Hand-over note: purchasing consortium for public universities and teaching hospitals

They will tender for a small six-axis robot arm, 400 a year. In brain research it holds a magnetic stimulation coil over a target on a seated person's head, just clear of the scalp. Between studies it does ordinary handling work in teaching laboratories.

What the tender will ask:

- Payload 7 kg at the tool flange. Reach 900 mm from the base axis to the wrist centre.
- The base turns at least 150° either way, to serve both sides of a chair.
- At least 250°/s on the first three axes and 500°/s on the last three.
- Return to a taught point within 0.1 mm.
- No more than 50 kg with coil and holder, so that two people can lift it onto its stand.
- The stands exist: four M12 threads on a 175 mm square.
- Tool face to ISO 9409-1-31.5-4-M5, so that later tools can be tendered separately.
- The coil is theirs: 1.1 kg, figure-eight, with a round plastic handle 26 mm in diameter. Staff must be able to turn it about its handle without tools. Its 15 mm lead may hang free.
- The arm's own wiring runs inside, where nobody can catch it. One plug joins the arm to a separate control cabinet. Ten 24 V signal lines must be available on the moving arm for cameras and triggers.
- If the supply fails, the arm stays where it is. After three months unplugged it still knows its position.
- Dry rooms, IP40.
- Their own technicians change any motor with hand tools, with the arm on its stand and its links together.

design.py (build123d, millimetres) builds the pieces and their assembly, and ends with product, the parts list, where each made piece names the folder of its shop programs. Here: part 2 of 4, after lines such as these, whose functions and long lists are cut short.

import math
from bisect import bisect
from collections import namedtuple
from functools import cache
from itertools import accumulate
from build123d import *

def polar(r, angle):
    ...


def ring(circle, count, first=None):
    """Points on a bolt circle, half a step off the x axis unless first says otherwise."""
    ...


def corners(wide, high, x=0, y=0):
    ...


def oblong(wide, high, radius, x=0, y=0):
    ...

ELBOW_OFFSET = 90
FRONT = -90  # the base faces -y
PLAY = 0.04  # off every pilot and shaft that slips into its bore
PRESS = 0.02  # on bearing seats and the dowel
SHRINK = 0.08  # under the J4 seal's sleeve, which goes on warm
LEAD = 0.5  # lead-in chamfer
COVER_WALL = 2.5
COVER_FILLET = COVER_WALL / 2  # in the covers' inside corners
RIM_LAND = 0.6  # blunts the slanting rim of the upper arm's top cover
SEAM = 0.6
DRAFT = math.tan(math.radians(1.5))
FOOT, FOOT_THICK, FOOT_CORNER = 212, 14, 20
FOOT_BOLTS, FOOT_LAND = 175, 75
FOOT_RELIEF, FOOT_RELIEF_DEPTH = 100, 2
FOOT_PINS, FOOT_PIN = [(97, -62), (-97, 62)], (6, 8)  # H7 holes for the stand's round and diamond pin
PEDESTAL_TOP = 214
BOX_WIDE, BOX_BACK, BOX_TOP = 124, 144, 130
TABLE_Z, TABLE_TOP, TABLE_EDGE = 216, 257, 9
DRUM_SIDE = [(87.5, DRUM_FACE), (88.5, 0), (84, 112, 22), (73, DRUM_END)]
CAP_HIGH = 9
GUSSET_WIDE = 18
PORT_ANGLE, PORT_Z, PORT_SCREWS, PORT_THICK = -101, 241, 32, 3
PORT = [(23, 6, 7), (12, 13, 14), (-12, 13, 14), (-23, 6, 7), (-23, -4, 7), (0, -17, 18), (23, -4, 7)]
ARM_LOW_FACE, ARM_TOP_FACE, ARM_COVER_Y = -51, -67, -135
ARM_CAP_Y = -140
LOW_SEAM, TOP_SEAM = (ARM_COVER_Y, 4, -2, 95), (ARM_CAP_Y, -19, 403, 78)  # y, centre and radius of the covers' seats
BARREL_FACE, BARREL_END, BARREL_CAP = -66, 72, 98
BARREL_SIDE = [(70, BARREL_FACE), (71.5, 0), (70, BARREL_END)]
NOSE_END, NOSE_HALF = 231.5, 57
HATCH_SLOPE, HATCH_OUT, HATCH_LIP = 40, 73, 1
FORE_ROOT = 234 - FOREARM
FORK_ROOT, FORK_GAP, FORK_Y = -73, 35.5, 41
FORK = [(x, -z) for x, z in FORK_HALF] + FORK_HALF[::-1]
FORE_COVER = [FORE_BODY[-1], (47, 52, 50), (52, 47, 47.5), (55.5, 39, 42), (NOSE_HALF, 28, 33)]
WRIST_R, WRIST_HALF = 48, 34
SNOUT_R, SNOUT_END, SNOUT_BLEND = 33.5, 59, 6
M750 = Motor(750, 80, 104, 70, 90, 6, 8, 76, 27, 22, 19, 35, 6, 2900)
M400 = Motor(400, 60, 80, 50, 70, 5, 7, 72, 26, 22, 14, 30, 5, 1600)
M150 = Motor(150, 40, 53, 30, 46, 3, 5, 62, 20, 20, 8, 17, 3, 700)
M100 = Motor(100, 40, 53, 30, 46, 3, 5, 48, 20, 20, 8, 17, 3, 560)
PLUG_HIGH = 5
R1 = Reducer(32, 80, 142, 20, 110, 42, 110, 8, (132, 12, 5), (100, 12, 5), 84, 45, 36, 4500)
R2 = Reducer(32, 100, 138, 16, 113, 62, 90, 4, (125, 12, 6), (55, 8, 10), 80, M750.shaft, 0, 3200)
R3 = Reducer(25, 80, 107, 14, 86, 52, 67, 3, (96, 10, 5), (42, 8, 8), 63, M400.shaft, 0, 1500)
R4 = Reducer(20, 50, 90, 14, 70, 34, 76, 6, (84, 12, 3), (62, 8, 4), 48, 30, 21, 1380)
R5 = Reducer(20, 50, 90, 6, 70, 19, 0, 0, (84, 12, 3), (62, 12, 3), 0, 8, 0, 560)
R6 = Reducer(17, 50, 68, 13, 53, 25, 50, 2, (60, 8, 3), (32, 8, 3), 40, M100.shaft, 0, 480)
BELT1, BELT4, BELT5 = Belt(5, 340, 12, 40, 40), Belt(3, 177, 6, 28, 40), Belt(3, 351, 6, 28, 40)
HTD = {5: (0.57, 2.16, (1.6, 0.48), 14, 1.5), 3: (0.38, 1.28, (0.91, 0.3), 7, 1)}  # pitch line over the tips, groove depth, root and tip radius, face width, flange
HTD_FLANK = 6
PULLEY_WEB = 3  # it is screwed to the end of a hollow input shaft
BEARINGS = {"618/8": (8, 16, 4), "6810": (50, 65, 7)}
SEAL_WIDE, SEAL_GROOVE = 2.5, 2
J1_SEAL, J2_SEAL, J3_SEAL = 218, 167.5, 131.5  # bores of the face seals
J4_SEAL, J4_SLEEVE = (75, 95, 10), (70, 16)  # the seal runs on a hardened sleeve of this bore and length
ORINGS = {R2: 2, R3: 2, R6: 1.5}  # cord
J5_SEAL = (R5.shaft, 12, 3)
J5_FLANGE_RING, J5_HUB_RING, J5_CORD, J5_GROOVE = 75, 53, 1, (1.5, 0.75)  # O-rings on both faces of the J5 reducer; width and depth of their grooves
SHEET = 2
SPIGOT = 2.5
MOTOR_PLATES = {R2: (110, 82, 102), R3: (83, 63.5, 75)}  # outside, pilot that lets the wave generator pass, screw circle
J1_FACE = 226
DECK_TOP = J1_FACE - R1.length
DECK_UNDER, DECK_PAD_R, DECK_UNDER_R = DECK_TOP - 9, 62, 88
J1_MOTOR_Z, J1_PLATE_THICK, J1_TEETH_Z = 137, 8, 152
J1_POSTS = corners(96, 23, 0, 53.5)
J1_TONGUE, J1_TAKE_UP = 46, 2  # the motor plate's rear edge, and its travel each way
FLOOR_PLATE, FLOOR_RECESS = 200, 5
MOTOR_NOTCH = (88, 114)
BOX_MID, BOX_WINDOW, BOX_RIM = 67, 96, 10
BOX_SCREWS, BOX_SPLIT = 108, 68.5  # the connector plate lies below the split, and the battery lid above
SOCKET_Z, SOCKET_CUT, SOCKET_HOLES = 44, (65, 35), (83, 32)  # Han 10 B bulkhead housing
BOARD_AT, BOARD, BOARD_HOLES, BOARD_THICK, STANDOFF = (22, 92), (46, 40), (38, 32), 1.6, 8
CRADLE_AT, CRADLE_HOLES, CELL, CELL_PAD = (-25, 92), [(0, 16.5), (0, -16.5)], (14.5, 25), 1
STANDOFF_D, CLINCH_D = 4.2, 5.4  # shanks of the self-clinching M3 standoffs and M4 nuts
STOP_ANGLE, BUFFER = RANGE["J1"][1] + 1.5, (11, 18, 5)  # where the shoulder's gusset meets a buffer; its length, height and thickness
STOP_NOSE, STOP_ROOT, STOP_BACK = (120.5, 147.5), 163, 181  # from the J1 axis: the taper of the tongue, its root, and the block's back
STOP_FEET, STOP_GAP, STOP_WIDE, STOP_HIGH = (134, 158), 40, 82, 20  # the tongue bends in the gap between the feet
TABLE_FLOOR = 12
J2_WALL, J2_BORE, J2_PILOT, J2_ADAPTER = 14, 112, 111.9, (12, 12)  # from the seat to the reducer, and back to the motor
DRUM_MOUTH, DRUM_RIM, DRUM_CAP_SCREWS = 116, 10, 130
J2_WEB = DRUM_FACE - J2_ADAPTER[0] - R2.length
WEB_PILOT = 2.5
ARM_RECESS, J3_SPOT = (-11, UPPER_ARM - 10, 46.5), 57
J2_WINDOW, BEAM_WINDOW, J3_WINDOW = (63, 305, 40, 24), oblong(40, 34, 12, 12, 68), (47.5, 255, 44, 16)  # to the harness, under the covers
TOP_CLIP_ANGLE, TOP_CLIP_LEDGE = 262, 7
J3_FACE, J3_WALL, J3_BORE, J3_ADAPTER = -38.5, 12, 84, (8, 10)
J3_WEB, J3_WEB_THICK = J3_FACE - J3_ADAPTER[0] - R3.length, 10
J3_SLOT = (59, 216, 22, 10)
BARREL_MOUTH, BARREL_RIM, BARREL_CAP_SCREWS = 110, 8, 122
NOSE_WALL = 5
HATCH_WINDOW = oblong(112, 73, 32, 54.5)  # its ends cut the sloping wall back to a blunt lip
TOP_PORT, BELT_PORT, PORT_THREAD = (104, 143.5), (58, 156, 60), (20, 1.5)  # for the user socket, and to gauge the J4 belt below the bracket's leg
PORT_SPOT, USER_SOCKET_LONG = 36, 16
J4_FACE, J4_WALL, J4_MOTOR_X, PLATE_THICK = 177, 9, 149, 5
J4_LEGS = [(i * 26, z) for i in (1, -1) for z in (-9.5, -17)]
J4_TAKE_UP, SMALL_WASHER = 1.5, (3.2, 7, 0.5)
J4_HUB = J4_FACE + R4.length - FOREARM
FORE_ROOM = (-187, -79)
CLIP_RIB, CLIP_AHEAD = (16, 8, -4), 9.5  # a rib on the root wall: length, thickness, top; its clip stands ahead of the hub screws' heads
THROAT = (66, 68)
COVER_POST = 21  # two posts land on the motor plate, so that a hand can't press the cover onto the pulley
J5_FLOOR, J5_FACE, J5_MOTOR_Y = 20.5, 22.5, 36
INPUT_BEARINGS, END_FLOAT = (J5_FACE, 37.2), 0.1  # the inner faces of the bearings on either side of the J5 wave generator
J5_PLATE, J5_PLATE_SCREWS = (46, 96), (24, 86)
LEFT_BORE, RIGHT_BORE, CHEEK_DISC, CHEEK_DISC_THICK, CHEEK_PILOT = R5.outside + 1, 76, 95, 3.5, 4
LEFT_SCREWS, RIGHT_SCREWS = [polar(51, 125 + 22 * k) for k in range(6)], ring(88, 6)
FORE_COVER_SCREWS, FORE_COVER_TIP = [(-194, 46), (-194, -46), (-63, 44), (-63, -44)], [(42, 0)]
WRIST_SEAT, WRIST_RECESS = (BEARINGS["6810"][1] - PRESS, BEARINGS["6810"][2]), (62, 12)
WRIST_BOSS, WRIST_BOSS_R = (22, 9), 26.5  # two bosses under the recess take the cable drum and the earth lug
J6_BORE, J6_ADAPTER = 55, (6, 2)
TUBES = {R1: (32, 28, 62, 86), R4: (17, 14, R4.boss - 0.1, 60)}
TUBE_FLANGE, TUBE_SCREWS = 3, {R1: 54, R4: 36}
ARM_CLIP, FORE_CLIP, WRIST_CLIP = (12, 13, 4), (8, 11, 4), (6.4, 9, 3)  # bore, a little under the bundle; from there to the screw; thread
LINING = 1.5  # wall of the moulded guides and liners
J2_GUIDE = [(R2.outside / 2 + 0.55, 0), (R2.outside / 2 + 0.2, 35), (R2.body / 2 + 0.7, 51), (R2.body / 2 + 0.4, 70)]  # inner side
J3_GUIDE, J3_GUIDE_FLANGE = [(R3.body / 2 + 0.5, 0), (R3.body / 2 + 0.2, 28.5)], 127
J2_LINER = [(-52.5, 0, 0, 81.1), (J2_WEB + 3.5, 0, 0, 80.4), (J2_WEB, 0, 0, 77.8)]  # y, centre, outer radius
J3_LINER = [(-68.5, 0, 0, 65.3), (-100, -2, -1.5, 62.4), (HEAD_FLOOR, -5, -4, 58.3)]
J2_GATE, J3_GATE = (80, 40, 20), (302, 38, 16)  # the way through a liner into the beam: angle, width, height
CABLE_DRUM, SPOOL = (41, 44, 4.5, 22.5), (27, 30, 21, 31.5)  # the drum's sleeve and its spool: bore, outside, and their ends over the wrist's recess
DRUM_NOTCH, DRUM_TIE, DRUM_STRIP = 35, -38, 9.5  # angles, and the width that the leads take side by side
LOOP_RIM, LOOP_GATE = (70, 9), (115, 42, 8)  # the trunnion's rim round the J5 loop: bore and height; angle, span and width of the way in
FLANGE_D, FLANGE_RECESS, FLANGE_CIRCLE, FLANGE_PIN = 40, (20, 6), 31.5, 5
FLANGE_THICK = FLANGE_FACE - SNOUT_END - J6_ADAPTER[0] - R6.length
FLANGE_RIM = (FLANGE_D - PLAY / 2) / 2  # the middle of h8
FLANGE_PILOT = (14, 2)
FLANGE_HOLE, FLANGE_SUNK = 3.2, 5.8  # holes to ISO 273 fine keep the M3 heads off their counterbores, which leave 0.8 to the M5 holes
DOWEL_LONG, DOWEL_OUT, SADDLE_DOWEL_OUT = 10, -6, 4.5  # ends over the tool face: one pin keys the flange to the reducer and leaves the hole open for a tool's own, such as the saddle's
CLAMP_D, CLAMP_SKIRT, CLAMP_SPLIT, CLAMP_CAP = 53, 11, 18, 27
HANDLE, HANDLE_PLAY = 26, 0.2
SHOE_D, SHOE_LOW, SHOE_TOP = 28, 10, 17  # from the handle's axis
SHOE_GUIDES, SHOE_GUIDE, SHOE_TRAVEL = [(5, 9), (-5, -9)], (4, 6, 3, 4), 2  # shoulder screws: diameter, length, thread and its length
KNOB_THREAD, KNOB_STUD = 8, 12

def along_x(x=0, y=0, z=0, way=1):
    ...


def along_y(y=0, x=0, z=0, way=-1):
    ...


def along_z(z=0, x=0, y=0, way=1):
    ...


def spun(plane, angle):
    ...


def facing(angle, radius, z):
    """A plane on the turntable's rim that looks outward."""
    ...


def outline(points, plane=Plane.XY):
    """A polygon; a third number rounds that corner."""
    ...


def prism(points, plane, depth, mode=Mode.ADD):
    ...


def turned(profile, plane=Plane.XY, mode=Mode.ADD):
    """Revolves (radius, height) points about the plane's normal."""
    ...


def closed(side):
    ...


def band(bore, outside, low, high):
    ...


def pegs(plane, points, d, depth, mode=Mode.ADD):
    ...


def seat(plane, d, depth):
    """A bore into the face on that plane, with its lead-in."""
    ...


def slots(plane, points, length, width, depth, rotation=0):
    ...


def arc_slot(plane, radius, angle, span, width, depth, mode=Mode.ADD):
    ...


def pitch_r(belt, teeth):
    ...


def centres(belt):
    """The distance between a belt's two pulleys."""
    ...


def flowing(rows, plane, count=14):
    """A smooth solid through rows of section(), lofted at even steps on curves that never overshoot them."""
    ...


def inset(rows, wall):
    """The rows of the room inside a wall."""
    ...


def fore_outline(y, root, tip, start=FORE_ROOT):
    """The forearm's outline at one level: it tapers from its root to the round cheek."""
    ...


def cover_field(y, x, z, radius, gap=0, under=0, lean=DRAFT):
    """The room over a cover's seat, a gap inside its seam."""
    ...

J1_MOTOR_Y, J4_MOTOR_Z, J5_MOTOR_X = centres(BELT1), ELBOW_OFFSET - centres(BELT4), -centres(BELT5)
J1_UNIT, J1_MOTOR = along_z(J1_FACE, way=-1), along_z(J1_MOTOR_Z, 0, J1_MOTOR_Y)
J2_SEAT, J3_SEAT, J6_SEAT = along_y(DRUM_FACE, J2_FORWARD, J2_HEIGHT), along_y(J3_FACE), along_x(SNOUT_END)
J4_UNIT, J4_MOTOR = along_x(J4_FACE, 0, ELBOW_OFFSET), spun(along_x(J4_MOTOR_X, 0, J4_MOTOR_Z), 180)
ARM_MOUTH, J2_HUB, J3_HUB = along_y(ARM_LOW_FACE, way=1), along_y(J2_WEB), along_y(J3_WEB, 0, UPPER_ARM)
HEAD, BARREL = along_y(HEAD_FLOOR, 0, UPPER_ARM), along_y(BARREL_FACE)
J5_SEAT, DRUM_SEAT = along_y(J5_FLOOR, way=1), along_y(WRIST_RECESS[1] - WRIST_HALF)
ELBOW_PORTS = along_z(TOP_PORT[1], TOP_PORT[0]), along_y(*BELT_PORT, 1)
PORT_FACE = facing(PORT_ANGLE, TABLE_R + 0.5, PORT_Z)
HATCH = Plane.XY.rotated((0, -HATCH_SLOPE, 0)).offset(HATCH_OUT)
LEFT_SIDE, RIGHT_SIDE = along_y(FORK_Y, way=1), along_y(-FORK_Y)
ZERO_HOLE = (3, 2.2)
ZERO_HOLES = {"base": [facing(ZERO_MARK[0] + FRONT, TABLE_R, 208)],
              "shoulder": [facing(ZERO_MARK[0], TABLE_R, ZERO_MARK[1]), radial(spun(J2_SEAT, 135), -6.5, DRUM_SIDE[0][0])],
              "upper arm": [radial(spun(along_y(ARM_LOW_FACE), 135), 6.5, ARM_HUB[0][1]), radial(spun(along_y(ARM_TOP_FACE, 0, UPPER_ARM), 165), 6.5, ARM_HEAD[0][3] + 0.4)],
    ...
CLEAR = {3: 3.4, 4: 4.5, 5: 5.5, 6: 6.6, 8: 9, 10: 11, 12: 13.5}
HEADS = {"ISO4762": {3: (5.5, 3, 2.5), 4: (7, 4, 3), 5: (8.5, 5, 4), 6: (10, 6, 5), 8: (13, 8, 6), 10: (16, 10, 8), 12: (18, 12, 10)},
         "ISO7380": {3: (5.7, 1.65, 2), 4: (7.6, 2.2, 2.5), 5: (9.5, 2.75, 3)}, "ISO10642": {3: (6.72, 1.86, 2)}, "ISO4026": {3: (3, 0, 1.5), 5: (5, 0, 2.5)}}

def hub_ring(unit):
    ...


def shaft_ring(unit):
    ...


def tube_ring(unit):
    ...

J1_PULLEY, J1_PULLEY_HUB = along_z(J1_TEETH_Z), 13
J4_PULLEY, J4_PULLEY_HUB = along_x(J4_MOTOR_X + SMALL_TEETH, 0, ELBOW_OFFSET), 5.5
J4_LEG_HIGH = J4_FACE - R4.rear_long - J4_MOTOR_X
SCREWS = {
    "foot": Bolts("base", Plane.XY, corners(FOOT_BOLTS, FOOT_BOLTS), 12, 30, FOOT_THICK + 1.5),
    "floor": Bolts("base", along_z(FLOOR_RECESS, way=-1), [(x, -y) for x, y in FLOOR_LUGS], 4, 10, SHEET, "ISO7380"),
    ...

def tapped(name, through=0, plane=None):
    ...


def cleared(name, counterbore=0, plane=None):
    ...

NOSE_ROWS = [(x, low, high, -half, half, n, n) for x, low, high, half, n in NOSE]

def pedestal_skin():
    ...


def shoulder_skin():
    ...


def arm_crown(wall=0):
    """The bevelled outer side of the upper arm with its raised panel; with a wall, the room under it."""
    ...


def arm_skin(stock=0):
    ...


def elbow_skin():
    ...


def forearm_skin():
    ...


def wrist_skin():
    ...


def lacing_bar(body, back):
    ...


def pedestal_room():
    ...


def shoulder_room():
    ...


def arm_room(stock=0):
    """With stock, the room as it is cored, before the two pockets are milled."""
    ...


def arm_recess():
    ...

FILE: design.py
@cache
def elbow_room():
    with BuildPart() as part:
        add(flowing(inset(NOSE_ROWS, NOSE_WALL)[1:], Plane.XZ))
        split(bisect_by=along_x(J4_FACE - J4_WALL), keep=Keep.BOTTOM)
        pegs(along_y(J3_FACE + J3_WALL), [(0, 0)], 126, 40, Mode.SUBTRACT)
        turned(closed([(65.5, J3_FACE + J3_WALL), (64.5, BARREL_END - BARREL_RIM, 4), (BARREL_MOUTH / 2, BARREL_END - BARREL_RIM), (BARREL_MOUTH / 2, BARREL_END + 5)]), spun(along_y(way=1), 120))
        pegs(along_y(J3_FACE + J3_WALL + 1), [(0, 0)], J3_BORE - 5, 50)
        arc_slot(along_y(BARREL_FACE - 5), *J3_SLOT, -48)
        arc_slot(along_y(BARREL_FACE - 5), J3_SLOT[0] - 3, *J3_SLOT[1:3], J3_SLOT[3] + 6, -30)  # no knife edge where the slot breaks into the drive's pocket
        lacing_bar("elbow", 7)
        prism(HATCH_WINDOW, HATCH.offset(-9), 30)
        pegs(HATCH.offset(-9), SCREWS["hatch"].points, 11, 20, Mode.SUBTRACT)
        turned(closed([(15, -9), (19, 3)]), along_z(TOP_PORT[1], TOP_PORT[0]), Mode.SUBTRACT)
        turned(closed([(R4.rear / 2 - 2.5, -J4_WALL - 1), (R4.rear / 2 - 2.5, 2), (R4.outside / 2 - 1, 2), (R4.outside / 2 - 1, 60)]), J4_UNIT)
    return part.part


@cache
def forearm_room():
    with BuildPart() as part:
        long, middle = FORE_ROOM[1] - FORE_ROOM[0], sum(FORE_ROOM) / 2
        prism(oblong(60, 98, 5), along_x(FORE_ROOM[0]), long)
        prism(corners(long, 76, middle), along_y(FORK_Y + 5), 2 * FORK_Y + 10)
        prism(oblong(*THROAT, 12), along_x(FORE_ROOM[1] - 1), 10)
        prism(FORK, along_y(FORK_GAP), 2 * FORK_GAP)
        pegs(along_x(J4_HUB - 5), [(0, 0)], R4.boss - 4, 50)
        prism(corners(*CLIP_RIB[:2], FORE_ROOM[0] + CLIP_RIB[0] / 2), along_z(CLIP_RIB[2]), -50, Mode.SUBTRACT)
    return part.part


@cache
def wrist_room():
    with BuildPart() as part:
        side = M100.frame + 3
        turned(closed([(WRIST_R - 5, -9, 4), (WRIST_R - 5, 24, 4)]), along_y())
        for way in (1, -1):
            prism(corners(WRIST_BOSS[0], 30, 0, way * (side / 2 + 15)), DRUM_SEAT.offset(-WRIST_BOSS[1]), 20, Mode.SUBTRACT)
        prism(oblong(side, side, 6), along_x(-33), SNOUT_END + 38)
        band_of_seat = prism(corners(100, side + 1, 17), along_y(J5_FLOOR + 3), 16, Mode.PRIVATE)
        add(band_of_seat & pegs(along_y(WRIST_HALF), [(0, 0)], R5.outside - 1, 40, Mode.PRIVATE))
        prism(oblong(12, 16, 2, -19.7), along_x(), SNOUT_END + 5)  # way for the motor's plugs
        pegs(DRUM_SEAT.offset(2), [(0, 0)], WRIST_RECESS[0] - 4, WRIST_RECESS[1] + 3)
    return part.part


# ---- Castings
def seal_groove(plane, bore):
    turned(band(bore, bore + 2 * SEAL_WIDE, -SEAL_GROOVE, 1), plane, Mode.SUBTRACT)


def zero_holes(body):
    for plane in ZERO_HOLES[body]:
        pegs(plane.offset(1), [(0, 0)], ZERO_HOLE[0], -1 - ZERO_HOLE[1], Mode.SUBTRACT)


def floor_tongue(play=0):
    return oblong(MOTOR_NOTCH[0] + 6 + 2 * play, 68 + 2 * play, 11 + play, 0, MOTOR_NOTCH[1] - 30)


def make_pedestal():
    with BuildPart() as part:
        add(pedestal_skin())
        add(pedestal_room(), mode=Mode.SUBTRACT)
        for wide, long in ((FOOT_RELIEF, 2 * FOOT), (2 * FOOT, FOOT_RELIEF)):
            prism(corners(wide, long), Plane.XY, FOOT_RELIEF_DEPTH, Mode.SUBTRACT)
        pegs(Plane.XY, [(0, 0)], FLOOR_PLATE + 2, FLOOR_RECESS, Mode.SUBTRACT)
        prism(floor_tongue(1), Plane.XY, FLOOR_RECESS, Mode.SUBTRACT)
        seat(along_z(DECK_TOP), R1.boss, DECK_TOP - DECK_UNDER)
        pegs(Plane.XY, FOOT_PINS, *FOOT_PIN, Mode.SUBTRACT)
        pegs(Plane.XY, FOOT_PINS, FOOT_PIN[0] - 0.2, FOOT_PIN[1] + 1, Mode.SUBTRACT)
        seal_groove(along_z(PEDESTAL_TOP), J1_SEAL)
        cleared("foot")
        for x, y in SCREWS["foot"].points:
            land = oblong(80, 12.1, 6, math.copysign(FOOT_LAND + 34, x), FOOT_THICK + 5.05)
            prism(land, along_y(math.copysign(FOOT_LAND, y)), -math.copysign(40, y), Mode.SUBTRACT)
        cleared("J1 hub")
        tapped("J1 plate")
        cleared("J1 tension", 9)
        tapped("base earth", 12)
        tapped("floor", 11)
        tapped("box", BOX_RIM + 2)
        tapped("lid", BOX_RIM + 2)
        tapped("stop")
        zero_holes("base")
    return part.part


@cache
def port_boss():
    return Solid.make_loft([outline(PORT, PORT_FACE).outer_wire(), outline([(1.25 * x, 1.04 * y, r) for x, y, r in PORT], PORT_FACE.offset(-9)).outer_wire()])


def make_shoulder():
    with BuildPart() as part:
        add(shoulder_skin())
        add(port_boss())
        add(shoulder_room(), mode=Mode.SUBTRACT)
        pegs(J1_UNIT, [(0, 0)], R1.outside + 4, J1_FACE - TABLE_Z, Mode.SUBTRACT)
        seat(J1_UNIT, R1.rear, TABLE_FLOOR)
        seat(J2_SEAT, J2_BORE, J2_WALL)
        tapped("J1 flange", TABLE_FLOOR)
        tapped("J2 flange", J2_WALL)
        tapped("drum cap", DRUM_RIM + 1)
        tapped("port", 12)
        pegs(PORT_FACE, [(0, -2)], 12, -12, Mode.SUBTRACT)
        tapped("J2 guide")
        zero_holes("shoulder")
    return part.part


def make_upper_arm():
    with BuildPart() as part:
        add(arm_skin())
        add(arm_room(), mode=Mode.SUBTRACT)
        add(arm_recess(), mode=Mode.SUBTRACT)
        for hub, unit in ((J2_HUB, R2), (J3_HUB, R3)):
            seat(hub.reverse().offset(WEB_PILOT), unit.boss, WEB_PILOT)
        seal_groove(ARM_MOUTH, J2_SEAL)
        pegs(J3_HUB.offset(J3_WEB_THICK), [(0, 0)], J3_SPOT, 3, Mode.SUBTRACT)
        cleared("J2 hub")
        cleared("J3 hub")
        for name in ("low cover", "low cover end", "arm earth", "J2 liner"):
            tapped(name, J2_WEB - ARM_COVER_Y)
        tapped("low clip")
        tapped("top cover")
        arc_slot(HEAD.offset(-0.5), *J3_WINDOW, 30, Mode.SUBTRACT)
        reach = ARM_CLIP[1] + 1
        slots(SCREWS["top clip"].plane, [polar(J3_WINDOW[0] + reach / 2, TOP_CLIP_ANGLE)], reach + J3_WINDOW[3] - 1, J3_WINDOW[3] - 1, 20, TOP_CLIP_ANGLE)
        tapped("top clip", TOP_CLIP_LEDGE)
        tapped("J3 liner")
        zero_holes("upper arm")
    return part.part


def belt_boss():
    return turned(closed([(PORT_SPOT / 2 + 2, -7), (PORT_SPOT / 2 - 1, 0)]), ELBOW_PORTS[1], Mode.PRIVATE)

def make_elbow_housing():
    with BuildPart() as part:
        add(elbow_skin())
        add(belt_boss())
        split(bisect_by=HATCH, keep=Keep.BOTTOM)
        add(elbow_room(), mode=Mode.SUBTRACT)
        pegs(J3_SEAT, [(0, 0)], R3.outside + 3, J3_FACE - BARREL_FACE, Mode.SUBTRACT)
        seat(J3_SEAT, J3_BORE, J3_WALL)
        seal_groove(BARREL, J3_SEAL)
        pegs(J4_UNIT, [(0, 0)], R4.outside + 2, 60, Mode.SUBTRACT)
        seat(J4_UNIT, R4.rear, J4_WALL)
        seat(along_x(NOSE_END, 0, ELBOW_OFFSET), J4_SEAL[1], J4_SEAL[2] + 1)
        for port in ELBOW_PORTS:
            pegs(port, [(0, 0)], PORT_SPOT, 5, Mode.SUBTRACT)
            pegs(port, [(0, 0)], PORT_THREAD[0], -10, Mode.SUBTRACT)
        tapped("J3 flange", J3_WALL)
        tapped("J4 flange", J4_WALL)
        tapped("barrel cap", BARREL_RIM + 2)
        tapped("hatch")
        tapped("J3 guide")
        zero_holes("elbow")
    return part.part


SPIGOT_R = (J4_SLEEVE[0] + SHRINK) / 2
J5_POCKET = oblong(J5_PLATE[0] + 6, J5_PLATE[1] + 1, 4, J5_MOTOR_X)


def make_forearm():
    with BuildPart() as part:
        add(forearm_skin())
        turned(closed([(SPIGOT_R - LEAD, 0), (SPIGOT_R, LEAD), (SPIGOT_R, FORE_ROOT - J4_HUB)]), along_x(J4_HUB))
        add(forearm_room(), mode=Mode.SUBTRACT)
        seat(along_x(J4_HUB, way=-1), R4.boss, 11)
        prism(J5_POCKET, along_y(J5_MOTOR_Y, way=1), 10, Mode.SUBTRACT)
        for side, bore in ((LEFT_SIDE, LEFT_BORE), (RIGHT_SIDE, RIGHT_BORE)):
            seat(side, bore, FORK_Y - FORK_GAP)
        for name in ("left cheek", "right cheek", "wrist clip", "forearm earth"):
            tapped(name, FORK_Y - FORK_GAP)
        for name in ("left cover", "right cover"):
            tapped(name)
        tapped("J5 plate", 8)
        tapped("throat", 7)
        tapped("forearm clip", CLIP_RIB[1])
        cleared("J4 hub")
        zero_holes("forearm")
    return part.part


def make_wrist_housing():
    with BuildPart() as part:
        add(wrist_skin())
        add(wrist_room(), mode=Mode.SUBTRACT)
        seat(along_y(WRIST_HALF, way=1), R5.outside, WRIST_HALF - J5_FLOOR)
        seat(along_y(-WRIST_HALF), *WRIST_SEAT)
        pegs(DRUM_SEAT, [(0, 0)], *WRIST_RECESS, Mode.SUBTRACT)
        pegs(J6_SEAT, [(0, 0)], J6_BORE, -J6_ADAPTER[1] - 0.5, Mode.SUBTRACT)
        tapped("J5 flange")
        tapped("J6 flange")
        for name in ("cable drum", "wrist earth"):
            tapped(name, WRIST_BOSS[1])
        zero_holes("wrist")
    return part.part


# ---- Covers
def hollowed(room, *names, plane=None):
    """Takes the room out of a cover, but for a drafted boss at each screw, and sinks the screws."""
    places = [(bolts, Plane((plane or bolts.plane).location * Pos(*p)), HEADS["ISO4762"][bolts.d][0] / 2 + 0.4) for bolts in map(SCREWS.get, names) for p in bolts.points]
    with BuildPart() as hollow:
        add(room)
        for bolts, place, sunk in places:
            turned(closed([(CLEAR[bolts.d] / 2 + 1.8, -1), (sunk + 1.5, bolts.grip - 1.5), (sunk + 2.2, 40)]), place, Mode.SUBTRACT)
    add(hollow.part.solids().sort_by(SortBy.VOLUME)[-1], mode=Mode.SUBTRACT)
    for bolts, place, sunk in places:
        turned(closed([(CLEAR[bolts.d] / 2 + 0.015 * bolts.grip, 0), (CLEAR[bolts.d] / 2, bolts.grip), (sunk, bolts.grip), (sunk + 0.4, bolts.grip + 20)]), place, Mode.SUBTRACT)


def cap(plane, radius, high, edge, mode=Mode.ADD):
    return turned(closed([(radius, 0), (radius - 0.5, high, edge)]), plane, mode)


def make_shoulder_cap():
    plane, radius = SCREWS["drum cap"].plane, DRUM_SIDE[-1][0]
    with BuildPart() as part:
        cap(plane, radius, CAP_HIGH, 8)
        hollowed(cap(plane, radius - 4, CAP_HIGH - COVER_WALL, 5, Mode.PRIVATE), "drum cap")
    return part.part


def make_elbow_cap():
    plane, radius, high = SCREWS["barrel cap"].plane, BARREL_SIDE[-1][0], BARREL_CAP - BARREL_END
    with BuildPart() as part:
        cap(plane, radius, high, 20)
        hollowed(cap(plane, radius - COVER_WALL, high - COVER_WALL, 20 - COVER_WALL, Mode.PRIVATE), "barrel cap")
    return part.part


def make_elbow_hatch():
    place = Pos(0, 0, HATCH_LIP) * HATCH.location.inverse()
    with BuildPart() as part:
        add(place * elbow_skin())
        split(bisect_by=along_z(HATCH_LIP), keep=Keep.TOP)
        extrude(part.faces().sort_by(Axis.Z)[0], HATCH_LIP)
        pegs(Plane.XY, SCREWS["hatch"].points, 9, SCREWS["hatch"].grip)
        hollowed(place * flowing(inset(NOSE_ROWS, COVER_WALL)[1:], Plane.XZ), "hatch", plane=Plane.XY)
    return part.part


def panel_edges(part):
    """The foot and the brow of the raised panel's bevel."""
    top = part.faces().sort_by(Axis.Y)[0]
    land = part.faces().filter_by(Plane.XZ).sort_by(Axis.Y)[0]
    bevels = part.faces().filter_by(lambda f: top.center().Y < f.center().Y < land.center().Y)
    return [[e for e in face.edges() if e in bevels.edges()] for face in (land, top)]


def arm_cover_room(seam):
    with BuildPart() as part:
        add(arm_crown(COVER_WALL))
        add(cover_field(*seam, SEAM + COVER_WALL, 2), mode=Mode.INTERSECT)
        if seam is LOW_SEAM:
            foot, brow = panel_edges(part)
            fillet(foot + brow, COVER_WALL)
        wall = part.faces().filter_by(GeomType.CONE).sort_by(SortBy.AREA)[-1]
        fillet(wall.edges().sort_by(Axis.Y)[:-1], COVER_FILLET)
    return part.part


def make_lower_arm_cover():
    with BuildPart() as part:
        add(arm_crown())
        add(cover_field(*LOW_SEAM, SEAM), mode=Mode.INTERSECT)
        fillet(panel_edges(part)[0], COVER_WALL)
        hollowed(arm_cover_room(LOW_SEAM), "low cover", "low cover end")
    return part.part


def make_upper_arm_cover():
    with BuildPart() as part:
        add(arm_crown())
        add(cover_field(*TOP_SEAM, SEAM), mode=Mode.INTERSECT)
        split(bisect_by=along_y(ARM_CAP_Y - RIM_LAND), keep=Keep.TOP)
        extrude(part.faces().sort_by(Axis.Y)[-1], RIM_LAND)
        hollowed(arm_cover_room(TOP_SEAM), "top cover")
    return part.part


def make_forearm_cover():
    with BuildPart() as part:
        loft([fore_outline(*level, FORE_ROOT + DRAFT * (level[0] - FORK_Y)) for level in FORE_COVER])
        inside = [(y - COVER_WALL * k, root - COVER_WALL * math.sqrt(1 - k * k), tip - COVER_WALL * math.sqrt(1 - k * k))
                  for (y, root, tip), k in zip(FORE_COVER, (0, 0.3, 0.65, 0.93, 1))]
        room = loft([fore_outline(*level, FORE_ROOT + COVER_WALL + DRAFT * (level[0] - FORK_Y)) for level in inside], mode=Mode.PRIVATE)
        room = room.fillet(COVER_FILLET, room.faces().sort_by(Axis.X)[0].edges().sort_by(Axis.Y)[1:])
        posts = [turned(closed([(1.4, 0), (1.7, 15)]), along_y(J5_MOTOR_Y + PLATE_THICK + 0.2, J5_MOTOR_X, z, 1), Mode.PRIVATE) for z in (COVER_POST, -COVER_POST)]
        hollowed(room - posts, "left cover", "left cover tip")
        pegs(LEFT_SIDE, [(0, 0)], CHEEK_DISC + 1, CHEEK_DISC_THICK, Mode.SUBTRACT)
    return part.part


def make_port_cover():
    with BuildPart() as part:
        prism(PORT, Plane.XY, PORT_THICK)
        cleared("port", plane=Plane.XY)
    return part.part


def make_throat_plate():
    with BuildPart() as part:
        prism(oblong(2 * FORK_GAP - 2, 100, 4), Plane.XY, SHEET)
        cleared("throat", plane=Plane.XY)
    return part.part


def make_floor_plate():
    with BuildPart() as part:
        pegs(Plane.XY, [(0, 0)], FLOOR_PLATE, SHEET)
        prism(floor_tongue(), spun(Plane.XY, 180), SHEET)
        cleared("floor", plane=Plane.XY)
    return part.part


STANDOFF_HOLES = [(-x, z) for x, z in SCREWS["board"].points] + [(-CRADLE_AT[0] - x, CRADLE_AT[1] + z) for x, z in CRADLE_HOLES]


def box_plate(side):
    half, edge = BOX_WIDE / 2 - 1, BOX_SPLIT + 0.2 * side
    prism([(half, edge, 2), (half, BOX_MID + side * half, 8), (-half, BOX_MID + side * half, 8), (-half, edge, 2)][::side], Plane.XY, SHEET)


def make_connector_plate():
    with BuildPart() as part:
        box_plate(-1)
        prism(oblong(*SOCKET_CUT, 2, 0, SOCKET_Z), Plane.XY, SHEET, Mode.SUBTRACT)
        cleared("box", plane=Plane.XY)
        pegs(Plane.XY, SCREWS["socket"].points, CLINCH_D, SHEET, Mode.SUBTRACT)
    return part.part


def make_battery_lid():
    """Cells and board come out on it, and the connector stays in place"""
    with BuildPart() as part:
        box_plate(1)
        cleared("lid", plane=Plane.XY)
        pegs(Plane.XY, STANDOFF_HOLES, STANDOFF_D, SHEET, Mode.SUBTRACT)
    return part.part


def stop_flank(side, along):
    """A plane on a flank of the stop's nose, parallel to the gusset when this meets the buffer."""
    angle = FRONT + side * STOP_ANGLE
    out, normal = Vector(polar(1, angle)), Vector(polar(1, angle - 90 * side))
    return Plane(out * along - normal * (GUSSET_WIDE / 2 + BUFFER[2]), out, normal)


def make_stop_block():
    """A yielding stop. Its tongue stays elastic to 8 kN; in a runaway it bends by 28 degrees at 15 to 20 kN, takes up the arm's 284 J, and is renewed"""
    tip, full = (stop_flank(1, along).origin for along in STOP_NOSE)
    half = [(tip.X, tip.Y, 0.8), (full.X, full.Y, 20), (full.X, STOP_ROOT, 3), (full.X + 7, STOP_ROOT, 3), (STOP_GAP / 2, STOP_FEET[0], 2),
            (STOP_WIDE / 2, STOP_FEET[0], 6), (STOP_WIDE / 2, STOP_FEET[1], 12), (STOP_WIDE / 2 - 15, STOP_BACK, 12)]
    with BuildPart() as part:
        prism(half + [(-x, y, r) for x, y, r in half[::-1]], Plane.XY, STOP_HIGH)
        cleared("stop", plane=Plane.XY)
    return part.part


CELL_AXIS = CELL[0] / 2 + CELL_PAD
CELL_PLACES = [along_y(CELL[1] / 2, x, CELL_AXIS) for x in (-11.5, 11.5)]


def make_cell_cradle():
    with BuildPart() as part:
        prism(oblong(12, 42, 3), Plane.XY, STANDOFF - SHEET + SCREWS["cradle"].grip)
        for place in CELL_PLACES:
            half = CELL[0] / 2 + 2.3
            prism([(half, -CELL_AXIS), (half, half, 9), (-half, half, 9), (-half, -CELL_AXIS)], place.offset(-2.3), CELL[1] + 4.6)
        for place in CELL_PLACES:
            half = CELL[0] / 2 + 0.2
            prism([(half, -CELL_AXIS), (half, CELL[0] / 2, 7), (-half, CELL[0] / 2, 7), (-half, -CELL_AXIS)], place.offset(-0.2), CELL[1] + 0.4, Mode.SUBTRACT)
            prism(corners(5, 12, 0, -3), place.offset(-3), 4, Mode.SUBTRACT)
        pegs(Plane.XY, CRADLE_HOLES, STANDOFF_D + 0.5, STANDOFF - SHEET, Mode.SUBTRACT)
        cleared("cradle", 6.5, along_z(STANDOFF - SHEET))
    return part.part


def make_battery_board():
    with BuildPart() as part:
        prism(corners(*BOARD), Plane.XY, BOARD_THICK)
        pegs(Plane.XY, corners(*BOARD_HOLES), 3.2, BOARD_THICK, Mode.SUBTRACT)
    return part.part


# ---- Guides of the harness
def loop_guide(side):
    """A sleeve over a reducer and its screws: the inner wall of a loop's way."""
    turned(side + [(r + LINING, z) for r, z in side[::-1]])


def make_j2_loop_guide():
    root = J2_GUIDE[0][0] + LINING / 2
    with BuildPart() as part:
        loop_guide(J2_GUIDE)
        for x, y in SCREWS["J2 guide"].points:
            reach = math.hypot(x, y) + 3.5
            prism([(root, -5), (reach, -5, 3), (reach, 5, 3), (root, 5)], spun(Plane.XY, math.degrees(math.atan2(y, x))), LINING)
        cleared("J2 guide", plane=Plane.XY)
    return part.part


def make_j3_loop_guide():
    with BuildPart() as part:
        turned(band(2 * J3_GUIDE[0][0] + LINING, J3_GUIDE_FLANGE, 0, LINING))
        arc_slot(Plane.XY, J3_SLOT[0] + 2, *J3_SLOT[1:3], J3_SLOT[3] + 5, LINING, Mode.SUBTRACT)
        loop_guide(J3_GUIDE)
        cleared("J3 guide", plane=Plane.XY)
    return part.part


def liner_body(levels, wall=0):
    return Solid.make_loft([Wire.make_circle(r - wall, along_z(y - levels[-1][0], x, -z)) for y, x, z, r in levels], True)


def liner_window(gate, mode=Mode.SUBTRACT):
    angle, wide, high = gate
    return prism([(wide / 2 + 1, -1), (wide / 2, high, 6), (-wide / 2, high, 6), (-wide / 2 - 1, -1)], facing(-angle, 40, 0), 50, mode)


def loop_liner(levels, gate, name):
    """A ring in the upper arm: the outer wall of a loop's way."""
    with BuildPart() as part:
        for x, y in SCREWS[name].points:
            prism(oblong(30, 10, 3, math.hypot(x, y) + 11), spun(Plane.XY, math.degrees(math.atan2(y, x))), LINING)
        add(liner_body(levels) - (liner_body(levels, LINING) - part.part), mode=Mode.REPLACE)
        liner_window(gate)
        cleared(name, plane=Plane.XY)
    return part.part


def make_j2_loop_liner():
    return loop_liner(J2_LINER, J2_GATE, "J2 liner")


def make_j3_loop_liner():
    return loop_liner(J3_LINER, J3_GATE, "J3 liner")


def make_cable_drum():
    """Turns with the wrist inside the trunnion. The J6 leads wind on its spool like a clock spring, and are tied inside it."""
    bore, outside, low, high = CABLE_DRUM
    with BuildPart() as part:
        turned(band(*CABLE_DRUM))
        turned(band(SPOOL[0], outside, SPOOL[2], high))
        prism(corners(3, 4, SPOOL[1] / 2 + 0.5), spun(along_z(SPOOL[2]), DRUM_TIE), high - SPOOL[2], Mode.SUBTRACT)
        turned(band(*SPOOL))
        for x, y in SCREWS["cable drum"].points:
            plane = spun(Plane.XY, math.degrees(math.atan2(y, x)))
            prism([(bore / 2, -4.5), (WRIST_BOSS_R + 3.8, -4.5, 4), (WRIST_BOSS_R + 3.8, 4.5, 4), (bore / 2, 4.5)], plane, SCREWS["cable drum"].grip)
            prism(corners(2, 9, bore / 2 + 1), plane, low)
        prism(oblong(22, 2 * (SPOOL[3] - high), 1), facing(DRUM_NOTCH, 5, SPOOL[3]), outside, Mode.SUBTRACT)
        prism(corners(4, 2, 0, 1), facing(DRUM_TIE, 10, SPOOL[2] + DRUM_STRIP), outside, Mode.SUBTRACT)
        cleared("cable drum", plane=Plane.XY)
    return part.part


# ---- Pieces of the drives
def adapter_profile(unit, inside, bore, thick, spigot=SPIGOT):
    """Section of an adapter: it centres in the casting, centres the reducer and the motor or its plate, and has a rebate for an O-ring."""
    cord, pilot, rim = ORINGS[unit], (bore - PLAY) / 2, unit.outside / 2
    floor = thick - unit.rear_long - 0.5
    return [(inside / 2 + LEAD, -spigot), (pilot - LEAD, -spigot), (pilot, LEAD - spigot), (pilot, 0), (rim, 0), (rim, thick),
            (unit.rear / 2 + 1.3 * cord, thick), (unit.rear / 2 + 1.3 * cord, thick - 0.8 * cord), (unit.rear / 2, thick - 0.8 * cord),
            (unit.rear / 2, floor), (inside / 2, floor), (inside / 2, LEAD - spigot)]


def motor_plate_profile(unit, motor, back):
    rim, pilot, bore = MOTOR_PLATES[unit][0] / 2, (MOTOR_PLATES[unit][1] - PLAY) / 2, motor.pilot / 2
    return [(bore + LEAD, -back), (rim, -back), (rim, -SPIGOT - LEAD), (rim - LEAD, -SPIGOT), (pilot, -SPIGOT), (pilot, -LEAD), (pilot - LEAD, 0), (bore, 0), (bore, LEAD - back)]


ADAPTERS = {"J2": adapter_profile(R2, MOTOR_PLATES[R2][1], J2_PILOT, J2_ADAPTER[0]), "J3": adapter_profile(R3, MOTOR_PLATES[R3][1], J3_BORE, J3_ADAPTER[0]),
            "J6": adapter_profile(R6, M100.pilot, J6_BORE, *J6_ADAPTER)}
ROUND_PLATES = {"J2": motor_plate_profile(R2, M750, J2_ADAPTER[1]), "J3": motor_plate_profile(R3, M400, J3_ADAPTER[1])}
PLATE_FACE = along_z(-SPIGOT, way=-1)


def adapter(joint):
    with BuildPart() as part:
        turned(ADAPTERS[joint])
        cleared(f"{joint} flange", plane=Plane.XY)
        tapped(f"{joint} plate", plane=PLATE_FACE)
    return part.part


def round_motor_plate(joint, back):
    """With it, motor and wave generator come out under the cap, and the joint stays together."""
    with BuildPart() as part:
        turned(ROUND_PLATES[joint])
        cleared(f"{joint} plate", plane=PLATE_FACE)
        tapped(f"{joint} motor", back, along_z(-back, way=-1))
    return part.part


def make_j2_adapter():
    return adapter("J2")


def make_j3_adapter():
    return adapter("J3")


def make_j2_motor_plate():
    return round_motor_plate("J2", J2_ADAPTER[1])


def make_j3_motor_plate():
    return round_motor_plate("J3", J3_ADAPTER[1])


def make_j6_adapter():
    with BuildPart() as part:
        turned(ADAPTERS["J6"])
        cleared("J6 flange", plane=Plane.XY)
        tapped("J6 motor", sum(J6_ADAPTER), along_z(-J6_ADAPTER[1], way=-1))
    return part.part


J1_PLATE = [(56, -43, 6), (56, 4, 6), (41, 14, 12), (41, 41, 15), (14, 41, 6), (8, J1_TONGUE, 6), (-8, J1_TONGUE, 6), (-14, 41, 6), (-41, 41, 15), (-41, 14, 12), (-56, 4, 6), (-56, -43, 6)]
J1_SLOTS, J1_SLOT_LONG = [(x, y - J1_MOTOR_Y) for x, y in J1_POSTS], CLEAR[5] + 2 * J1_TAKE_UP
J1_PLATE_EDGE = along_y(J1_TONGUE, 0, J1_PLATE_THICK / 2, 1)


def make_j1_motor_plate():
    with BuildPart() as part:
        prism(J1_PLATE, Plane.XY, J1_PLATE_THICK)
        seat(along_z(way=-1), M750.pilot, J1_PLATE_THICK)
        tapped("J1 motor", J1_PLATE_THICK, along_z(way=-1))
        slots(Plane.XY, J1_SLOTS, J1_SLOT_LONG, CLEAR[5], J1_PLATE_THICK, 90)
        tapped("J1 tension", J1_TONGUE - M750.pilot / 2 + 1, J1_PLATE_EDGE)
    return part.part


J4_LEG = (8, 18, 3.5, J4_LEGS[0][0], centres(BELT4) + (J4_LEGS[0][1] + J4_LEGS[1][1]) / 2)  # wide, high, corner, place
J4_SLOTS, J4_SLOT_LONG = [(way * J4_LEG[3], J4_LEG[4]) for way in (1, -1)], J4_LEGS[0][1] - J4_LEGS[1][1] + CLEAR[3] + 2 * J4_TAKE_UP
J4_PLATE_HALF = [(21, -21, 6), (21, 1, 9), (30, 9, 4), (30, J4_LEG[4] + J4_LEG[1] / 2, 3.5), (17, J4_LEG[4] + J4_LEG[1] / 2, 3), (11, 23, 9)]
J4_PLATE = J4_PLATE_HALF + [(-x, y, r) for x, y, r in J4_PLATE_HALF[::-1]]


def make_j4_motor_bracket():
    with BuildPart() as part:
        prism(J4_PLATE, Plane.XY, PLATE_THICK)
        for place in J4_SLOTS:
            prism(oblong(*J4_LEG[:3], *place), Plane.XY, J4_LEG_HIGH)
        seat(along_z(way=-1), M150.pilot, PLATE_THICK)
        tapped("J4 motor", PLATE_THICK, along_z(way=-1))
        slots(Plane.XY, J4_SLOTS, J4_SLOT_LONG, CLEAR[3], J4_LEG_HIGH, 90)
    return part.part


def make_j5_motor_plate():
    with BuildPart() as part:
        prism(oblong(*J5_PLATE, 5), Plane.XY, PLATE_THICK)
        seat(along_z(way=-1), M100.pilot, PLATE_THICK)
        tapped("J5 motor", PLATE_THICK, along_z(way=-1))
        slots(Plane.XY, corners(*J5_PLATE_SCREWS), 7.4, CLEAR[3], PLATE_THICK)
    return part.part


def tip_r(belt, teeth):
    return round(pitch_r(belt, teeth) - HTD[belt.pitch][0], 2)


def flange_d(belt, teeth):
    return round(2 * tip_r(belt, teeth) + 4)


def tooth_gap(belt, teeth):
    """One side of the HTD groove on the x axis: its bottom, the two ends of its flank, and where the tip's radius runs out."""
    tip, (_, deep, (root_r, edge_r), _, _) = tip_r(belt, teeth), HTD[belt.pitch]
    along, across = Vector(polar(1, HTD_FLANK)), Vector(polar(1, HTD_FLANK + 90))
    start = Vector(tip - deep + root_r, 0) + across * root_r
    centre = start + across * edge_r
    flank = along * (math.sqrt((tip - edge_r) ** 2 - centre.dot(across) ** 2) - centre.dot(along))
    return Vector(tip - deep, 0), start, start + flank, (centre + flank).normalized() * tip


def toothed(belt, teeth, z=0):
    bottom, *side = tooth_gap(belt, teeth)
    _, _, (_, edge_r), face, _ = HTD[belt.pitch]
    gap = [*(Vector(p.X, -p.Y) for p in side[::-1]), bottom, *side]
    gaps = [[p.rotate(Axis.Z, 360 * k / teeth) for p in gap] for k in range(teeth)]
    with BuildSketch(along_z(z)) as sketch:
        with BuildLine():
            for p, following in zip(gaps, gaps[1:] + gaps):
                RadiusArc(p[0], p[1], -edge_r)
                Line(p[1], p[2])
                ThreePointArc(*p[2:5])
                Line(p[4], p[5])
                RadiusArc(p[5], p[6], -edge_r)
                RadiusArc(p[6], following[0], -tip_r(belt, teeth))
        make_face()
    extrude(sketch.sketch, face, dir=(0, 0, 1))


def hollow_pulley_profile(belt, unit, hub):
    """The turned blank. Its one flange is on the reducer's side, and that of the motor's pulley on the other, so that belt and motor slide on in turn."""
    tip, (_, deep, _, face, flange), bore, web = tip_r(belt, belt.large), HTD[belt.pitch], unit.shaft / 2, (unit.bore - 0.5) / 2
    hub_r, rim = round(tip - deep - 0.2, 1), flange_d(belt, belt.large) / 2
    return [(web, 0), (tip, 0), (tip, face), (rim, face), (rim, face + flange), (hub_r, face + flange), (hub_r, face + hub),
            (bore + LEAD, face + hub), (bore, face + hub - LEAD), (bore, PULLEY_WEB), (web, PULLEY_WEB)]


def hollow_pulley(belt, unit, hub):
    blank = hollow_pulley_profile(belt, unit, hub)
    with BuildPart() as part:
        toothed(belt, belt.large)
        turned(closed(blank[3:7]))
        turned(closed(blank[7:] + blank[:1]), mode=Mode.SUBTRACT)
        pegs(Plane.XY, shaft_ring(unit), 3.2, PULLEY_WEB, Mode.SUBTRACT)
    return part.part


def make_j1_input_pulley():
    return hollow_pulley(BELT1, R1, J1_PULLEY_HUB)


def make_j4_input_pulley():
    return hollow_pulley(BELT4, R4, J4_PULLEY_HUB)


def tube_profile(unit):
    outside, bore, flange, long = TUBES[unit]
    return [(bore / 2 + LEAD, -long), (outside / 2 - LEAD, -long), (outside / 2, LEAD - long), (outside / 2, 0), (flange / 2, 0), (flange / 2, TUBE_FLANGE - LEAD),
            (flange / 2 - LEAD, TUBE_FLANGE), (bore / 2 + 1.5, TUBE_FLANGE), (bore / 2, TUBE_FLANGE - 1.5), (bore / 2, LEAD - long)]


def cable_tube(unit):
    with BuildPart() as part:
        turned(tube_profile(unit))
        pegs(Plane.XY, tube_ring(unit), CLEAR[3], TUBE_FLANGE, Mode.SUBTRACT)
    return part.part


def make_j1_cable_tube():
    return cable_tube(R1)


def make_j4_cable_tube():
    return cable_tube(R4)


SMALL_SEAT, SMALL_WIDE = BEARINGS["618/8"][1] / 2, BEARINGS["618/8"][2]
INNER_RIM, INNER_THICK = (R5.outside - PLAY) / 2, J5_FACE - J5_FLOOR
INNER_PLATE = closed([(INNER_RIM - LEAD, 0), (INNER_RIM, LEAD), (INNER_RIM, INNER_THICK), (SMALL_SEAT + 4, INNER_THICK), (SMALL_SEAT + 4, INNER_THICK + SMALL_WIDE),
                      (SMALL_SEAT + LEAD, INNER_THICK + SMALL_WIDE), (SMALL_SEAT, INNER_THICK + SMALL_WIDE - LEAD), (SMALL_SEAT, INNER_THICK - END_FLOAT),
                      (SMALL_SEAT - 1, INNER_THICK - END_FLOAT), (SMALL_SEAT - 1, INNER_THICK - 0.5)])
# The bearing plate lies on its outer face; its tail takes the screws into the cheek.
PLATE_OUTSIDE, PLATE_PILOT = FORK_Y + CHEEK_DISC_THICK, CHEEK_DISC_THICK + CHEEK_PILOT
PLATE_BOSS = (2 * SMALL_SEAT + 8, PLATE_OUTSIDE - INPUT_BEARINGS[1])
BEARING_PLATE_HALF = [(CHEEK_DISC / 2, CHEEK_DISC / 2, CHEEK_DISC / 2 - 0.5), (-34, CHEEK_DISC / 2, 8), (-56, 20, 12)]
BEARING_PLATE = BEARING_PLATE_HALF + [(x, -y, r) for x, y, r in BEARING_PLATE_HALF[::-1]]
JOURNAL_R, JOURNAL_END = (BEARINGS["6810"][0] - PLAY / 2) / 2, WRIST_HALF - FORK_Y - BEARINGS["6810"][2]
JOURNAL_ROOT = WRIST_HALF - FORK_Y + 0.5  # this bearing floats; the J5 reducer locates the wrist
TRUNNION_R, TRUNNION_PILOT = CABLE_DRUM[1] / 2 + 0.5, (RIGHT_BORE - PLAY) / 2
RIM_R, RIM_TOP = LOOP_RIM[0] / 2, CHEEK_DISC_THICK + LOOP_RIM[1]
TRUNNION = [(TRUNNION_R + LEAD, JOURNAL_END), (JOURNAL_R - LEAD, JOURNAL_END), (JOURNAL_R, JOURNAL_END + LEAD), (JOURNAL_R, JOURNAL_ROOT), (JOURNAL_R + 1.5, JOURNAL_ROOT),
            (JOURNAL_R + 1.5, -CHEEK_PILOT), (TRUNNION_PILOT - LEAD, -CHEEK_PILOT), (TRUNNION_PILOT, LEAD - CHEEK_PILOT), (TRUNNION_PILOT, 0), (CHEEK_DISC / 2, 0),
            (CHEEK_DISC / 2, CHEEK_DISC_THICK), (RIM_R + LINING, CHEEK_DISC_THICK), (RIM_R + LINING, RIM_TOP), (RIM_R + LEAD, RIM_TOP), (RIM_R, RIM_TOP - LEAD), (RIM_R, CHEEK_DISC_THICK),
            (TRUNNION_R + LEAD, CHEEK_DISC_THICK), (TRUNNION_R, CHEEK_DISC_THICK - LEAD), (TRUNNION_R, JOURNAL_END + LEAD)]


def make_j5_inner_plate():
    """Closes the reducer's grease room on an O-ring, and carries the inner bearing of its shaft."""
    with BuildPart() as part:
        turned(INNER_PLATE)
        pegs(Plane.XY, SCREWS["J5 flange"].points, CLEAR[3], INNER_THICK, Mode.SUBTRACT)
        tapped("J5 inner plate", INNER_THICK, along_z(INNER_THICK))
    return part.part

def ring_groove(plane, bore):
    turned(band(bore, bore + 2 * J5_GROOVE[0], -J5_GROOVE[1], 0), plane, Mode.SUBTRACT)


def make_j5_bearing_plate():
    pilot, floor = (LEFT_BORE - PLAY) / 2, SCREWS["J5 hub"].grip
    with BuildPart() as part:
        prism(BEARING_PLATE, Plane.XY, CHEEK_DISC_THICK)
        turned(closed([(pilot, CHEEK_DISC_THICK), (pilot, PLATE_PILOT - LEAD), (pilot - LEAD, PLATE_PILOT)]))
        seat(along_z(PLATE_PILOT), R5.body, PLATE_PILOT - floor)
        pegs(Plane.XY, [(0, 0)], *PLATE_BOSS)
        seat(along_z(PLATE_BOSS[1]), 2 * SMALL_SEAT, SMALL_WIDE)
        seat(along_z(way=-1), J5_SEAL[1], PLATE_BOSS[1])
        ring_groove(along_z(floor), J5_HUB_RING)
        cleared("left cheek", plane=Plane.XY)
        tapped("left cover tip", PLATE_PILOT, along_z(PLATE_PILOT))
        with Locations(along_z(way=-1)), Locations(*hub_ring(R5)):
            CounterSinkHole(CLEAR[3] / 2, HEADS["ISO10642"][3][0] / 2, counter_sink_angle=90)
    return part.part


def make_trunnion():
    """Its smooth rim is the outer wall of the J5 loop's way, and keeps the leads off the cover and its screw boss."""
    with BuildPart() as part:
        turned(TRUNNION)
        arc_slot(along_z(CHEEK_DISC_THICK), RIM_R + LINING / 2, *LOOP_GATE, LOOP_RIM[1], Mode.SUBTRACT)
        pegs(Plane.XY, RIGHT_SCREWS + FORE_COVER_TIP, CLEAR[3], CHEEK_DISC_THICK, Mode.SUBTRACT)
    return part.part


PIN_PLACE = [(0, FLANGE_CIRCLE / 2)]
TOOL_FLANGE = closed([((FLANGE_PILOT[0] - PLAY) / 2 - LEAD, -FLANGE_THICK - FLANGE_PILOT[1]), ((FLANGE_PILOT[0] - PLAY) / 2, LEAD - FLANGE_THICK - FLANGE_PILOT[1]),
                      ((FLANGE_PILOT[0] - PLAY) / 2, -FLANGE_THICK), (FLANGE_RIM, -FLANGE_THICK), (FLANGE_RIM, -LEAD), (FLANGE_RIM - LEAD, 0),
                      (FLANGE_RECESS[0] / 2 + LEAD, 0), (FLANGE_RECESS[0] / 2, -LEAD), (FLANGE_RECESS[0] / 2, -FLANGE_RECESS[1])])


def make_tool_flange():
    with BuildPart() as part:
        turned(TOOL_FLANGE)
        pegs(Plane.XY, hub_ring(R6), FLANGE_HOLE, -FLANGE_THICK, Mode.SUBTRACT)
        pegs(Plane.XY, hub_ring(R6), FLANGE_SUNK, SCREWS["J6 hub"].grip - FLANGE_THICK, Mode.SUBTRACT)
        tapped("saddle", FLANGE_THICK, Plane.XY)
        pegs(Plane.XY, PIN_PLACE, FLANGE_PIN - PRESS, -FLANGE_THICK, Mode.SUBTRACT)
        pegs(Plane.XY, PIN_PLACE, FLANGE_PIN + 0.01, DOWEL_OUT, Mode.SUBTRACT)  # H7, for the tool's pin
        zero_holes("flange")
    return part.part


# ---- Coil clamp
SADDLE = closed([(FLANGE_D / 2, 0), (FLANGE_D / 2, LEAD - CLAMP_SKIRT), (FLANGE_D / 2 + LEAD, -CLAMP_SKIRT), (CLAMP_D / 2, -CLAMP_SKIRT), (CLAMP_D / 2, CLAMP_SPLIT)])
CLAMP_END = closed([(CLAMP_D / 2, 0), (CLAMP_D / 2, 16), (CLAMP_D / 2 - 1.5, 19), (CLAMP_D / 2 - 1.5, CLAMP_CAP - 1), (CLAMP_D / 2 - 2.5, CLAMP_CAP)])
GUIDE_FLOOR = SHOE_TOP + SHOE_GUIDE[1] - SHOE_TRAVEL


def make_clamp_saddle():
    with BuildPart() as part:
        turned(SADDLE)
        pegs(along_y(CLAMP_D, 0, CLAMP_SPLIT), [(0, 0)], HANDLE, 2 * CLAMP_D, Mode.SUBTRACT)
        cleared("saddle", 10, Plane.XY)
        tapped("clamp", plane=along_z(CLAMP_SPLIT))
        pegs(Plane.XY, PIN_PLACE, FLANGE_PIN - PRESS, CLAMP_SPLIT, Mode.SUBTRACT)
    return part.part


def make_clamp_cap():
    with BuildPart() as part:
        turned(CLAMP_END)
        pegs(along_y(CLAMP_D), [(0, 0)], HANDLE + 2 * HANDLE_PLAY, 2 * CLAMP_D, Mode.SUBTRACT)
        cleared("clamp", 7.5, Plane.XY)
        pegs(Plane.XY, [(0, 0)], SHOE_D + HANDLE_PLAY, SHOE_TOP + 0.5, Mode.SUBTRACT)
        pegs(Plane.XY, [(0, 0)], KNOB_THREAD, CLAMP_CAP, Mode.SUBTRACT)
        pegs(Plane.XY, SHOE_GUIDES, SHOE_GUIDE[0] + 0.3, CLAMP_CAP, Mode.SUBTRACT)
        pegs(along_z(GUIDE_FLOOR), SHOE_GUIDES, 7.5, CLAMP_CAP, Mode.SUBTRACT)
    return part.part


SHOE = closed([(SHOE_D / 2, SHOE_LOW), (SHOE_D / 2, SHOE_TOP)])


def make_clamp_shoe():
    """Spreads the wing screw's force over the plastic handle; two shoulder screws key it and keep it in the cap"""
    with BuildPart() as part:
        turned(SHOE)
        pegs(along_y(SHOE_D), [(0, 0)], HANDLE, 2 * SHOE_D, Mode.SUBTRACT)
        pegs(Plane.XY, SHOE_GUIDES, SHOE_GUIDE[2], SHOE_TOP, Mode.SUBTRACT)
    return part.part


# ---- Bought parts
def screw_name(bolts):
    return f"{bolts.norm} M{bolts.d}x{bolts.length}"


@cache
def make_screw(norm, d, length):
    across, high, key = HEADS[norm][d]
    head = {"ISO4762": [(d / 2, 0), (across / 2, 0), (across / 2, 0.9 * high), (across / 2 - 0.1 * high, high)],
            "ISO7380": [(d / 2, 0), (across / 2, 0), (across / 2, high, 0.85 * high)],
            "ISO10642": [(d / 2, -high), (across / 2, 0)], "ISO4026": [(d / 2, 0)]}[norm]
    with BuildPart() as part:
        turned(closed([(0.38 * d, -length), (d / 2, 0.12 * d - length), *head]))
        prism(ring(key / math.cos(math.pi / 6), 6), along_z(head[-1][1]), -0.4 * d, Mode.SUBTRACT)
    return part.part


@cache
def make_ring(bore, outside, wide):
    with BuildPart() as part:
        turned(band(bore, outside, 0, wide))
    return part.part


@cache
def make_shoulder_screw():
    d, long, thread, tip = SHOE_GUIDE
    with BuildPart() as part:
        turned(closed([(thread / 2, -tip), (thread / 2, 0), (d / 2, 0), (d / 2, long), (3.5, long), (3.5, long + 3)]))
        prism(ring(2.9, 6), along_z(long + 3), -2, Mode.SUBTRACT)
    return part.part


def make_race(name, outer):
    bore, outside, wide = BEARINGS[name]
    middle = round(bore + (outside - bore) / 3, 1)
    return make_ring(middle + 0.1, outside, wide) if outer else make_ring(bore, middle, wide)


@cache
def make_pad(long, wide, thick):
    with BuildPart() as part:
        prism(corners(long, wide), Plane.XY, thick)
    return part.part


def make_seal_sleeve():
    (bore, long), r = J4_SLEEVE, J4_SEAL[0] / 2
    with BuildPart() as part:
        turned([(bore / 2, 0), (r - 0.8, 0), (r, 2.5), (r, long), (bore / 2 + LEAD, long), (bore / 2, long - LEAD)])
    return part.part


def make_face_seal(bore, gap):
    with BuildPart() as part:
        r = bore / 2
        turned([(r, -SEAL_GROOVE), (r + SEAL_WIDE, -SEAL_GROOVE), (r + SEAL_WIDE, gap), (r + SEAL_WIDE - 1, gap), (r, 0)])
    return part.part


def make_shaft_seal():
    shaft, outside, wide = J4_SEAL[0] / 2, J4_SEAL[1] / 2, J4_SEAL[2]
    with BuildPart() as part:
        turned([(outside, 0), (outside, wide), (shaft + 1, wide), (shaft, 4), (shaft, 2), (shaft + 3, 2), (shaft + 3, wide - 2), (outside - 3, wide - 2), (outside - 3, 0)])
    return part.part


def make_j5_seal():
    shaft, outside, wide = J5_SEAL[0] / 2, J5_SEAL[1] / 2, J5_SEAL[2]
    with BuildPart() as part:
        turned([(outside, 0), (outside, wide), (shaft + 0.5, wide), (shaft, 1.2), (shaft, 0.5), (shaft + 0.6, 0.5), (shaft + 1, wide - 0.8), (outside - 0.6, wide - 0.8), (outside - 0.6, 0)])
    return part.part


def make_o_ring(bore, cord):
    with BuildPart() as part:
        Torus((bore + cord) / 2, cord / 2)
    return part.part


def motor_frame(motor, top, long):
    """A length of the motor's square frame, with its corners relieved for the screws."""
    with BuildSketch(along_z(top)) as sketch:
        Rectangle(motor.frame, motor.frame)
        Circle(motor.circle / 2 + 1, mode=Mode.INTERSECT)
        with Locations(*ring(motor.circle, 4)):
            Circle(HEADS["ISO4762"][motor.screw][0] / 2 + 1.5, mode=Mode.SUBTRACT)
    extrude(sketch.sketch, -long)


def plug_place(motor, encoder):
    """Where the lead leaves the encoder's plug, or the plug for windings and brake."""
    return Vector(0, -motor.frame / 2 - PLUG_HIGH, -motor.stator - (motor.brake + 4 if encoder else 0))


def rotor_profile(motor, play):
    shaft, magnets, back = motor.shaft / 2 + play, motor.frame / 4 + 10 * play, -motor.stator
    return closed([(shaft / 2 + play / 2, back - motor.brake - 10 - 10 * play), (shaft / 2 + play / 2, back - motor.brake + 3 - 10 * play), (shaft, back - motor.brake + 3 - 10 * play),
                   (shaft, back + 10 - play), (magnets, back + 10 - play), (magnets, -14 + play), (shaft, -14 + play), (shaft, motor.reach - LEAD), (shaft - LEAD, motor.reach)])


@cache
def make_stator(motor):
    with BuildPart() as part:
        prism(corners(motor.frame, motor.frame), Plane.XY, -motor.flange)
        pegs(Plane.XY, [(0, 0)], motor.corner, -motor.flange, Mode.INTERSECT)
        pegs(Plane.XY, ring(motor.circle, 4), CLEAR[motor.screw], -motor.flange, Mode.SUBTRACT)
        pegs(Plane.XY, [(0, 0)], motor.pilot - PLAY, 2.5)
        motor_frame(motor, 0, motor.stator)
        prism(corners(13, 6, 0, 3 - motor.stator), along_y(-motor.frame / 2), PLUG_HIGH)
        turned(rotor_profile(motor, 0.03), mode=Mode.SUBTRACT)
    return part.part


@cache
def make_brake(motor):
    with BuildPart() as part:
        motor_frame(motor, -motor.stator, motor.brake)
        prism(corners(13, 6, 0, -3 - motor.stator), along_y(-motor.frame / 2), PLUG_HIGH)
        turned(rotor_profile(motor, 0.03), mode=Mode.SUBTRACT)
    return part.part


@cache
def make_encoder(motor):
    top = -motor.stator - motor.brake
    with BuildPart() as part:
        turned(closed([(motor.frame / 2 - 2, top - motor.encoder, 3), (motor.frame / 2 - 2, top)]))
        prism(corners(12, 8, 0, plug_place(motor, True).Z), along_y(6 - motor.frame / 2), 6 + PLUG_HIGH)
        turned(rotor_profile(motor, 0.03), mode=Mode.SUBTRACT)
    return part.part


def keyed(motor, start, long, play, mode):
    prism(corners(motor.key + play, motor.key + 4 * play, 0, motor.shaft / 2), along_z(start), long, mode)


@cache
def make_rotor(motor):
    with BuildPart() as part:
        turned(rotor_profile(motor, 0))
        keyed(motor, 4, motor.reach - 5, 0, Mode.ADD)
        pegs(along_z(motor.reach), [(0, 0)], min(motor.screw, 5), -motor.reach / 2 - 1, Mode.SUBTRACT)
    return part.part
